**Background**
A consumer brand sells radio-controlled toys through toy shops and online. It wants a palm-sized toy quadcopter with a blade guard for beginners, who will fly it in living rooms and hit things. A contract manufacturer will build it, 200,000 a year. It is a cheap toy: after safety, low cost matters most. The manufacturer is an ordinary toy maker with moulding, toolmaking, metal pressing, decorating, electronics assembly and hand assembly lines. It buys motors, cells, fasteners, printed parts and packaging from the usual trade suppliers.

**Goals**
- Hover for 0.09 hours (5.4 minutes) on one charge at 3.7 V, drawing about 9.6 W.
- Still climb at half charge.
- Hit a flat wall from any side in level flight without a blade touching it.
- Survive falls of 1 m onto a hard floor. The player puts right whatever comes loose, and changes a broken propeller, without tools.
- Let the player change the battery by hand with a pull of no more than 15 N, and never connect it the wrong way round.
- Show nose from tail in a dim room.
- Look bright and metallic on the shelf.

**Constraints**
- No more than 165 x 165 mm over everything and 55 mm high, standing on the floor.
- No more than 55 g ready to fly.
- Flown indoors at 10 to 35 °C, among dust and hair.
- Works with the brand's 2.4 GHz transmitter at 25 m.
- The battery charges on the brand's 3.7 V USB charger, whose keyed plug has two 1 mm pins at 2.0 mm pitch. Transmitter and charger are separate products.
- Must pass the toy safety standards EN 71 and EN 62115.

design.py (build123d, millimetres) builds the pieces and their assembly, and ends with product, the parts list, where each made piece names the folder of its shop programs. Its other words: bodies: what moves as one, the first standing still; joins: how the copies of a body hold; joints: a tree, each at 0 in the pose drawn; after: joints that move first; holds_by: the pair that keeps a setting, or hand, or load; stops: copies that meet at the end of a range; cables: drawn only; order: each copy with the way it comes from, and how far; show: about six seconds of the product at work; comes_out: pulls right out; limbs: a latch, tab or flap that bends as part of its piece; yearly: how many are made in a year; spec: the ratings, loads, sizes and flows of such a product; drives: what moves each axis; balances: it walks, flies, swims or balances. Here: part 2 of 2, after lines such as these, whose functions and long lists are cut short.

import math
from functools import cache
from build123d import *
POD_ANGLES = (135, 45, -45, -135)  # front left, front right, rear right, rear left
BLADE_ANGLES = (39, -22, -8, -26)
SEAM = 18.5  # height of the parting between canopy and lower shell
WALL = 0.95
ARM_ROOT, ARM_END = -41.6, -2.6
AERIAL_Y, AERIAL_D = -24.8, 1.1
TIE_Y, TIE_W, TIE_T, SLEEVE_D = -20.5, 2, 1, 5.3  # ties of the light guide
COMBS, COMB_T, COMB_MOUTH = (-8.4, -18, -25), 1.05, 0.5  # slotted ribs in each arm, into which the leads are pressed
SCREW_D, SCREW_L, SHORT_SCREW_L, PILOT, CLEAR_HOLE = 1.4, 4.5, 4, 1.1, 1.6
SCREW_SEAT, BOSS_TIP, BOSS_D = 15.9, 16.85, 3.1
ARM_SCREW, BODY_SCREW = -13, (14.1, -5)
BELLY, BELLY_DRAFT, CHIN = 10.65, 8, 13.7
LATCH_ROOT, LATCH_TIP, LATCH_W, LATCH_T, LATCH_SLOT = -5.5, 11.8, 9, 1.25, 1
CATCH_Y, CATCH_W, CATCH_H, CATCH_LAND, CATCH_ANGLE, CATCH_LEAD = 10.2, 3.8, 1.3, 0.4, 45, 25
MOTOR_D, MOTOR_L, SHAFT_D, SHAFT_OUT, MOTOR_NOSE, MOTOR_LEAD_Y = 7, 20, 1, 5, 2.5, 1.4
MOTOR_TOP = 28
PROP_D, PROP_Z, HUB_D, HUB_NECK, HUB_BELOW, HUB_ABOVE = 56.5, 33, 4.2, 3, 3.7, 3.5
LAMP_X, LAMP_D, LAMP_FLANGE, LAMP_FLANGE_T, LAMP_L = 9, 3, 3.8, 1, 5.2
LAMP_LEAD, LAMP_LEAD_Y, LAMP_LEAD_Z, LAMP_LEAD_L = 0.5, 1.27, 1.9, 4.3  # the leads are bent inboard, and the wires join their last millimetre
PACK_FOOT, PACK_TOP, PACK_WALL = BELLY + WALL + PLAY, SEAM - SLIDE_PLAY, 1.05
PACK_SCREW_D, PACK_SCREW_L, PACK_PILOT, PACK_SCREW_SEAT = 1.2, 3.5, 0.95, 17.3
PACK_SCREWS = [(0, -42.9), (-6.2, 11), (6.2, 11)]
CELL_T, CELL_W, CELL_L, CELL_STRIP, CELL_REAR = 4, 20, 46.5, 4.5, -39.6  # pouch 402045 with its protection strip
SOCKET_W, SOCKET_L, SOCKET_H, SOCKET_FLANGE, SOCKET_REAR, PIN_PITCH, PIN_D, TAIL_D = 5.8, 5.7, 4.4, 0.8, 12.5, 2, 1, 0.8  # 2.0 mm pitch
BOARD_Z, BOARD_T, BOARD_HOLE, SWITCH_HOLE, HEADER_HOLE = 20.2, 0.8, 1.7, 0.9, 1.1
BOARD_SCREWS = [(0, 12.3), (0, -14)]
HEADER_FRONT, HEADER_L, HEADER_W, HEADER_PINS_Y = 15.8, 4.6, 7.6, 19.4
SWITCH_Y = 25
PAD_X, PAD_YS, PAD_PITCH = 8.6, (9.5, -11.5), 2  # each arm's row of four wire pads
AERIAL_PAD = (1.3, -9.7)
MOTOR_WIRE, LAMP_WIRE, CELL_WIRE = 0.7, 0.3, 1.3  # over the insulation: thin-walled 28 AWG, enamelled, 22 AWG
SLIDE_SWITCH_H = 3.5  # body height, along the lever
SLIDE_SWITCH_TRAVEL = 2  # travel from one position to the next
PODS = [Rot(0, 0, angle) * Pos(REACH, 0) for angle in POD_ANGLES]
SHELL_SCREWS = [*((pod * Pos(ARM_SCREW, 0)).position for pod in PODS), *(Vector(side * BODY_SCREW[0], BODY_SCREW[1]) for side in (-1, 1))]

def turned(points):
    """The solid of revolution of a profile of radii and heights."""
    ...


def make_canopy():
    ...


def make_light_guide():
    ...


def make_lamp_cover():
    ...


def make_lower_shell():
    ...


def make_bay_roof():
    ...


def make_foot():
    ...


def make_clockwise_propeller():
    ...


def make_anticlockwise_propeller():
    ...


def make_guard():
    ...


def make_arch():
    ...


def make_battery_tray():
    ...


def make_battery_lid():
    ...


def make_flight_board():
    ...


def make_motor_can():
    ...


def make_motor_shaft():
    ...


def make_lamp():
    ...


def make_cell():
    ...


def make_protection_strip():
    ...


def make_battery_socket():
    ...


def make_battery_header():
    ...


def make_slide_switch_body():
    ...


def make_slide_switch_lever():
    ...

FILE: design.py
def make_screw(d, length):
    """A pan-head tapping screw with a cross recess."""
    head, high = round(1.92 * d, 1), 0.83 * d
    with BuildPart() as screw:
        add(turned([(0, -length), (0.1 * d, -length), (d / 2, 0.8 * d - length), (d / 2, 0), (head / 2, 0), (head / 2, high), (0, high)]))
        fillet(screw.edges().group_by(Axis.Z)[-1], 0.35 * d)
        with Locations((0, 0, high)):
            for turn in (0, 90):
                Box(0.6 * head, 0.25 * d, high, rotation=(0, 0, turn), mode=Mode.SUBTRACT)
    return screw.part


if __name__ == "__main__":
    canopy, lower_shell, light_guide, guard, arch = make_canopy(), make_lower_shell(), make_light_guide(), make_guard(), make_arch()
    lamp_cover, foot, lamp, can, shaft = make_lamp_cover(), make_foot(), make_lamp(), make_motor_can(), make_motor_shaft()
    clockwise, anticlockwise = make_clockwise_propeller(), make_anticlockwise_propeller()
    shell_screw, board_screw, pack_screw = make_screw(SCREW_D, SCREW_L), make_screw(SCREW_D, SHORT_SCREW_L), make_screw(PACK_SCREW_D, PACK_SCREW_L)
    rotors = [Location((pod.position.X, pod.position.Y, PROP_Z), (0, 0, angle)) for pod, angle in zip(PODS, BLADE_ANGLES)]
    cell_place, switch_place = Location((0, CELL_REAR, PACK_FOOT + PACK_WALL)), Location((0, SWITCH_Y, BOARD_Z), (180, 0, 0))
    assembly = Compound(children=[
        Location() * canopy,  # Canopy-1
        Location() * lower_shell,  # Lower shell-1
        Location() * light_guide,  # Light guide-1
        Location() * make_bay_roof(),  # Bay roof-1
        Location() * guard,  # Guard-1
        Location() * arch,  # Arch-1
        *[pod * lamp_cover for pod in PODS],  # Lamp cover
        *[pod * foot for pod in PODS],  # Foot
        *[pod * Pos(LAMP_X, 0, SEAM) * lamp for pod in PODS[:2]],  # Front lamp
        *[pod * Pos(LAMP_X, 0, SEAM) * lamp for pod in PODS[2:]],  # Rear lamp
        *[pod * Pos(0, 0, MOTOR_TOP) * can for pod in PODS[0::2]],  # Motor can
        *[pod * Pos(0, 0, MOTOR_TOP) * shaft for pod in PODS[0::2]],  # Motor shaft
        *[pod * Pos(0, 0, MOTOR_TOP) * can for pod in PODS[1::2]],  # Reverse motor can
        *[pod * Pos(0, 0, MOTOR_TOP) * shaft for pod in PODS[1::2]],  # Reverse motor shaft
        *[place * clockwise for place in rotors[0::2]],  # Clockwise propeller
        *[place * anticlockwise for place in rotors[1::2]],  # Anticlockwise propeller
        Location((0, 0, BOARD_Z)) * make_flight_board(),  # Flight board-1
        Location((0, HEADER_FRONT, BOARD_Z)) * make_battery_header(),  # Battery header-1
        switch_place * make_slide_switch_body(),  # Switch body-1
        switch_place * make_slide_switch_lever(),  # Switch lever-1
        *[Location((x, y, BOARD_Z), (180, 0, 0)) * board_screw for x, y in BOARD_SCREWS],  # Board screw
        *[Location((at.X, at.Y, SCREW_SEAT), (180, 0, 0)) * shell_screw for at in SHELL_SCREWS],  # Shell screw
        Location() * make_battery_tray(),  # Battery tray-1
        Location() * make_battery_lid(),  # Battery lid-1
        cell_place * make_cell(),  # Cell-1
        cell_place * make_protection_strip(),  # Protection strip-1
        Location((0, SOCKET_REAR, PACK_FOOT + PACK_WALL)) * make_battery_socket(),  # Battery socket-1
        *[Location((x, y, PACK_SCREW_SEAT), (0, 0, 25)) * pack_screw for x, y in PACK_SCREWS],  # Pack screw
    ])


def in_pod(k, x, y, z, way):
    """A cable's point and heading, given in pod k's own frame."""
    return ["frame", list((PODS[k] * Pos(x, y, z)).position), list(Vector(way).rotate(Axis.Z, POD_ANGLES[k]))]


def to_pad(k, lane, d, side, lift):
    """A wire's way through the inner combs of arm k and over the bay roof to its pad under the board. The lanes -1.5 to 1.5 count across the arm."""
    sx, sy = (math.copysign(1, v) for v in (PODS[k].position.X, PODS[k].position.Y))
    root = ARM_ROOT + (7.5 if sy > 0 else 10.5)
    z = BOARD_Z - d / 2
    pad = [sx * PAD_X, PAD_YS[sy < 0] + sx * lane * PAD_PITCH, z]
    return [*(in_pod(k, x, side * MOTOR_WIRE / 2, SEAM + lift, (-1, 0, 0)) for x in COMBS[1:]), in_pod(k, root, lane * 0.9, z, (-1, 0, 0)), ["frame", pad, [-sx, -sy * (0.8 - 0.4 * lane * sx * sy), 0]]]


def motor_lead(k, side, colour):
    cap, pair, lift = MOTOR_TOP - MOTOR_L + 0.4, side * MOTOR_WIRE / 2, 0.8
    way = [((0, side * MOTOR_LEAD_Y, cap), (0.3, 0, -1)), ((-2.35, side * 0.8, cap - 3.25), (-1, -0.15 * side, 0)), ((-4.8, pair, cap - 0.7), (0, 0, 1)), ((-5, pair, SEAM - 2.6), (-0.05, 0, 1)),
           ((COMBS[0], pair, SEAM + lift), (-1, 0, 0)), ((ARM_SCREW, side * 1.97, SEAM + 0.5), (-1, 0, 0))]
    return {"d": MOTOR_WIRE, "finish": f"{colour} plastic", "through": [*(in_pod(k, *at, to) for at, to in way), *to_pad(k, side * 0.5, MOTOR_WIRE, side, lift)]}


def lamp_lead(k, side, finish):
    lift = 1.5
    way = [((LAMP_X - LAMP_LEAD_L, side * LAMP_LEAD_Y, SEAM + LAMP_LEAD_Z), (-1, 0, 0)), ((3.2, side * 1.95, SEAM + 1.8), (-0.55, 0.83 * side, 0)), ((0, side * 3.8, SEAM + lift), (-1, 0, 0)),
           ((-3.6, side * 2.2, SEAM + lift), (-0.7, -0.7 * side, 0)), ((COMBS[0], side * MOTOR_WIRE / 2, SEAM + lift), (-1, 0, 0)), ((ARM_SCREW, side * 1.8, SEAM + 1.1), (-1, 0, 0))]
    return {"d": LAMP_WIRE, "finish": finish, "through": [*(in_pod(k, *at, to) for at, to in way), *to_pad(k, side * 1.5, LAMP_WIRE, side, lift)]}


def cell_lead(side, colour):
    z = PACK_FOOT + PACK_WALL + SOCKET_H / 2
    return {"d": CELL_WIRE, "finish": f"{colour} plastic", "through": [["pack", [side * 1.5, CELL_REAR + CELL_L, z], [0, 1, 0]], ["pack", [side * PIN_PITCH / 2, SOCKET_REAR, z], [0, 1, 0]]]}


RED, BLACK = "#b5122b metallic paint", "#101216 plastic"
MOTOR = "coreless motor 7 x 20, shaft 1, 3.7 V, 48000 rpm, {}, leads {} (plus) and {} cut to 58 mm"
LEAD_COLOURS = [("red", "blue"), ("white", "black")] * 2  # the trade's code for clockwise and anticlockwise motors, plus first
FORWARD_MOTOR, REVERSE_MOTOR = (MOTOR.format(way, *colours) for way, colours in zip(("clockwise", "anticlockwise"), LEAD_COLOURS))
CELL = "lithium polymer pouch cell 402045, 3.7 V, 280 mAh, 30 C (60 C in bursts), with protection board and thermistor"
SWITCH = "slide switch SPDT, 8.5 x 3.7, 2 mm travel, lever 4"
ROTORS = ["front left", "front right", "rear right", "rear left"]
PROPELLERS = ["Clockwise propeller-1", "Anticlockwise propeller-1", "Clockwise propeller-2", "Anticlockwise propeller-2"]
LAMPS = ["Front lamp-1", "Front lamp-2", "Rear lamp-1", "Rear lamp-2"]
CANS = ["Motor can-1", "Reverse motor can-1", "Motor can-2", "Reverse motor can-2"]
SHAFTS = [can.replace("can", "shaft") for can in CANS]
PACK_TRAVEL, LATCH_SWING = 55, 6


def copies(name, count=4):
    return [f"{name}-{k + 1}" for k in range(count)]


product = {
    "name": "Palm-sized toy quadcopter with blade guard",
    "yearly": 200000,
    "pieces": {
        "Canopy": {"folder": "canopy", "material": "ABS", "finish": RED},
        "Lower shell": {"folder": "lower_shell", "material": "ABS", "finish": RED},
        "Light guide": {"folder": "light_guide", "material": "SAN", "finish": "white plastic"},  # opal: a diffuser, lit from below along its length
        "Bay roof": {"folder": "bay_roof", "material": "PP", "finish": BLACK},
        "Lamp cover": {"folder": "lamp_cover", "material": "ABS", "finish": BLACK},
        "Foot": {"folder": "foot", "material": "TPE", "finish": "black rubber"},
        "Guard": {"folder": "guard", "material": "PA6", "finish": BLACK},
        "Arch": {"folder": "arch", "material": "PA6", "finish": BLACK},
        "Clockwise propeller": {"folder": "clockwise_propeller", "material": "PP", "finish": "#868683 plastic"},
        "Anticlockwise propeller": {"folder": "anticlockwise_propeller", "material": "PP", "finish": "#868683 plastic"},
        "Battery tray": {"folder": "battery_tray", "material": "ABS", "finish": BLACK},
        "Battery lid": {"folder": "battery_lid", "material": "ABS", "finish": "clear"},  # transparent grade: it shows a swollen cell
        "Flight board": {"folder": "flight_board", "material": "FR4", "finish": "white"},
        "Motor can": {"bought": FORWARD_MOTOR, "material": "steel, nickel plated", "finish": "nickel", "grams": 3.31},
        "Motor shaft": {"bought": FORWARD_MOTOR, "material": "stainless steel", "finish": "steel", "grams": 0.18},
        "Reverse motor can": {"bought": REVERSE_MOTOR, "material": "steel, nickel plated", "finish": "nickel", "grams": 3.31},
        "Reverse motor shaft": {"bought": REVERSE_MOTOR, "material": "stainless steel", "finish": "steel", "grams": 0.18},
        "Front lamp": {"bought": "T-1 lamp, light-emitting diode, blue, 3 V 10 mA, leads formed and wired", "material": "epoxy", "finish": "clear", "grams": 0.08},
        "Rear lamp": {"bought": "T-1 lamp, light-emitting diode, red, 2 V 10 mA, leads formed and wired", "material": "epoxy", "finish": "clear", "grams": 0.08},
        "Cell": {"bought": CELL, "material": "foil pouch, lithium polymer", "finish": "silver foil", "grams": 6.8},
        "Protection strip": {"bought": CELL, "material": "circuit board under polyimide tape", "finish": "yellow tape", "grams": 0.5},
        "Battery socket": {"bought": "battery connector socket, polarised, 2 pins of 1 mm, 2.0 mm pitch, 9 A (15 A in bursts)", "material": "nylon, tinned contacts", "finish": "white plastic", "grams": 0.2},
        "Battery header": {"bought": "battery connector header, polarised, raised, right angle, 2 pins of 1 mm, 2.0 mm pitch, 9 A (15 A in bursts)", "material": "nylon, tinned contacts", "finish": "white plastic", "grams": 0.35},
        "Switch body": {"bought": SWITCH, "material": "zinc steel", "finish": "zinc steel", "grams": 0.24},
        "Switch lever": {"bought": SWITCH, "material": "pom", "finish": "black plastic", "grams": 0.04},
        "Shell screw": {"bought": f"TAPPING {SCREW_D}x{SCREW_L}"},
        "Board screw": {"bought": f"TAPPING {SCREW_D}x{SHORT_SCREW_L}"},
        "Pack screw": {"bought": f"TAPPING {PACK_SCREW_D}x{PACK_SCREW_L}"},
    },
    "bodies": {
        "frame": ["Canopy-1"],
        **{f"{name} rotor": [SHAFTS[k], PROPELLERS[k]] for k, name in enumerate(ROTORS)},
        "pack": ["Battery tray-1", "Battery lid-1", "Cell-1", "Protection strip-1", "Battery socket-1", *copies("Pack screw", 3)],
        "lever": ["Switch lever-1"],
    },
    "joins": [
        ["Guard-1", "Lower shell-1", "snap"],
        ["Arch-1", "Guard-1", "snap"],
        ["Battery header-1", "Flight board-1", "solder"],
        ["Switch body-1", "Flight board-1", "solder"],
        ["Cell-1", "Battery tray-1", "glue"],  # thin double-sided tape under the pouch
        *([can, "Canopy-1", "press"] for can in CANS),
        *([prop, shaft, "press"] for prop, shaft in zip(PROPELLERS, SHAFTS)),
        *([foot, "Lower shell-1", "snap"] for foot in copies("Foot")),
    ],
    "joints": [
        *({"name": name, "type": "hinge", "on": "frame", "moves": f"{name} rotor", "at": [pod.position.X, pod.position.Y, MOTOR_TOP], "axis": [0, 0, 1]} for name, pod in zip(ROTORS, PODS)),
        # Nobody lifts the latch first: a pull of 5 to 10 N cams it aside, and the pack's nose does so on its way in
        {"name": "battery", "type": "slide", "on": "frame", "moves": "pack", "at": [0, 0, PACK_FOOT], "axis": [0, -1, 0], "range": [0, PACK_TRAVEL], "comes_out": True, "after": {"latch": LATCH_SWING}, "holds_by": ["latch", "Battery tray-1"]},
        {"name": "power", "type": "slide", "on": "frame", "moves": "lever", "at": [0, SWITCH_Y, BOARD_Z - SLIDE_SWITCH_H], "axis": [1, 0, 0], "range": [0, SLIDE_SWITCH_TRAVEL], "holds_by": ["Switch body-1", "Switch lever-1"]},
    ],
    "limbs": [{"name": "latch", "of": "Lower shell-1", "box": [[-LATCH_W / 2 - 0.5, LATCH_ROOT, BELLY - 1], [LATCH_W / 2 + 0.5, LATCH_TIP + 0.5, PACK_FOOT + CATCH_H]], "at": [0, LATCH_ROOT, BELLY + WALL - LATCH_T / 2], "axis": [-1, 0, 0], "range": [0, LATCH_SWING]}],
    "stops": [{"joint": "battery", "at": 0, "between": ["Battery tray-1", "Lower shell-1"]}],
    # A hover takes 0.6 mN m at 16000 rpm. With 3.7 V at its leads these blades hold the motor to 23000 rpm and 1.3 mN m, for 23 g of thrust;
    # the cell's sag and the drop across Q6 leave about 20 g when it is fresh and 17 g at half charge. The peak is the stall torque, which the controller allows for milliseconds only.
    "drives": [{"joint": name, "by": [CANS[k], SHAFTS[k]], "rated": 0.0009, "peak": 0.0024, "speed": 23000 * 6, "brake": False} for k, name in enumerate(ROTORS)],
    "balances": True,
    # Supply rails
    #   VBAT  3.7 V (3.0 V at its lowest), 2.6 A in a hover, 7.3 A at full throttle, limited to 8.2 A, 14 A at most for the milliseconds before the limit acts:
    #         cell (8.4 A, bursts 16.8 A), protection strip, two leads, socket and header J1 (9 A, bursts 15 A), the board's inner planes; feeds the four motors through Q6
    #   VSW   3.7 V, 110 mA: VBAT through the slide switch SW1; feeds the regulator and the lamps
    #   +2V8  2.8 V, 25 mA: regulator U3, which holds down to 2.85 V; feeds the radio controller U1 and the gyro and accelerometer U2
    # Motors M1 to M4 (0.9 A in a hover, 1.8 A at full throttle, 3.5 A at stall): MOSFETs Q1 to Q4 with 2 A diodes D1 to D4, two leads each through leg and arm.
    #   U1 reads each motor's current at its shunt, R21 to R24, holds it to 2 A, and cuts all four when one draws a blocked rotor's current for 0.3 s.
    #   Q6, a P-channel MOSFET of at most 15 milliohm at 3 V on its gate, joins VBAT to all four motors. A resistor holds it off until U1, through the small MOSFET Q7,
    #   turns it on for flight; U1 turns it off again when a motor draws current unbidden.
    # Pod lamps J2 to J5 and the light guide's eight lamps: MOSFET Q5; a red (plus) and a plain enamelled wire to each pod
    # Aerial, a quarter wave long: pad TP5, through the light guide's fork and the slot in the ridge. With SW1 off U1 has no supply; pull-downs hold the gates of Q1 to Q4 and Q7 low, so Q6 cuts the motors off from the cell; there are no brakes or encoders.
    "cables": [
        *(motor_lead(k, side, colour) for k in range(4) for side, colour in zip((1, -1), LEAD_COLOURS[k])),
        *(lamp_lead(k, side, finish) for k in range(4) for side, finish in ((1, "red paint"), (-1, "copper"))),
        cell_lead(1, "red"),
        cell_lead(-1, "black"),
        {"d": AERIAL_D, "finish": "#d8d2c4 plastic", "through": [
            ["frame", [*AERIAL_PAD, BOARD_Z + BOARD_T + AERIAL_D / 2], [1, -0.8, 0.3]], ["frame", [3.3, BOARD_SCREWS[1][1], 22.6], [-0.1, -1, 0]], ["frame", [0, TIE_Y, 22.6], [0.05, -1, 0.1]],
            ["frame", [0, AERIAL_Y, 24.8], [0, -1, 1]], ["frame", [2.2, -31, 27.6], [0.6, -1, 0.15]], ["frame", [6.8, -36.2, 28], [1, -1, 0]]]},
    ],
    "order": [
        {"put": ["Canopy-1"]},
        *({"put": [cover], "from": list(pod.position.normalized()), "travel": 6} for cover, pod in zip(copies("Lamp cover"), PODS)),
        {"put": ["Light guide-1"], "from": [0, 0, -1], "travel": 15},
        {"group": "board", "steps": [
            {"put": ["Flight board-1"]},
            {"put": ["Battery header-1"], "from": [0, 0, -1], "travel": 5},
            {"put": ["Switch body-1", "Switch lever-1"], "from": [0, 0, -1], "travel": 5}]},
        {"put": ["@board"], "from": [0, 0, -1], "travel": 15},
        {"put": copies("Board screw", 2), "from": [0, 0, -1], "travel": 15},
        *({"put": [can, shaft], "from": [0, 0, -1], "travel": 20} for can, shaft in zip(CANS, SHAFTS)),
        {"put": LAMPS, "from": [0, 0, -1], "travel": 8},  # then all leads are pressed into the combs and soldered, which has no step of its own
        {"put": ["Bay roof-1"], "from": [0, 0, -1], "travel": 15},
        {"group": "underside", "steps": [
            {"put": ["Lower shell-1"]},
            {"put": copies("Foot"), "from": [0, 0, -1], "travel": 5}]},
        {"put": ["@underside"], "from": [0, 0, -1], "travel": 20},
        {"put": copies("Shell screw", 6), "from": [0, 0, -1], "travel": 22},
        {"put": ["Guard-1"], "from": [0, 0, -1], "travel": 40},
        {"put": PROPELLERS, "from": [0, 0, 1], "travel": 10},
        {"put": ["Arch-1"], "from": [0, 0, 1], "travel": 5},
        {"group": "battery pack", "steps": [
            {"put": ["Battery tray-1"]},
            {"put": ["Cell-1", "Protection strip-1"], "from": [0, 0, 1], "travel": 8},
            {"put": ["Battery socket-1"], "from": [0, 0, 1], "travel": 8},
            {"put": ["Battery lid-1"], "from": [0, 0, 1], "travel": 16},
            {"put": copies("Pack screw", 3), "from": [0, 0, 1], "travel": 22}]},
        {"put": ["@battery pack"], "from": [0, -1, 0], "travel": 65},
    ],
    "show": [
        {"move": {"power": SLIDE_SWITCH_TRAVEL}, "seconds": 0.5},
        {"light": True, "seconds": 0.5},
        *({"move": {name: (1 if k % 2 else -1) * 360 * turns for k, name in enumerate(ROTORS)}, "seconds": seconds, "steady": True} for turns, seconds in ((2, 1.5), (14, 3.5))),
    ],
    "spec": {"size": [147, 147, None], "grams": 45, "volts": 3.7, "watts": 9.6, "run_hours": 0.09},
}
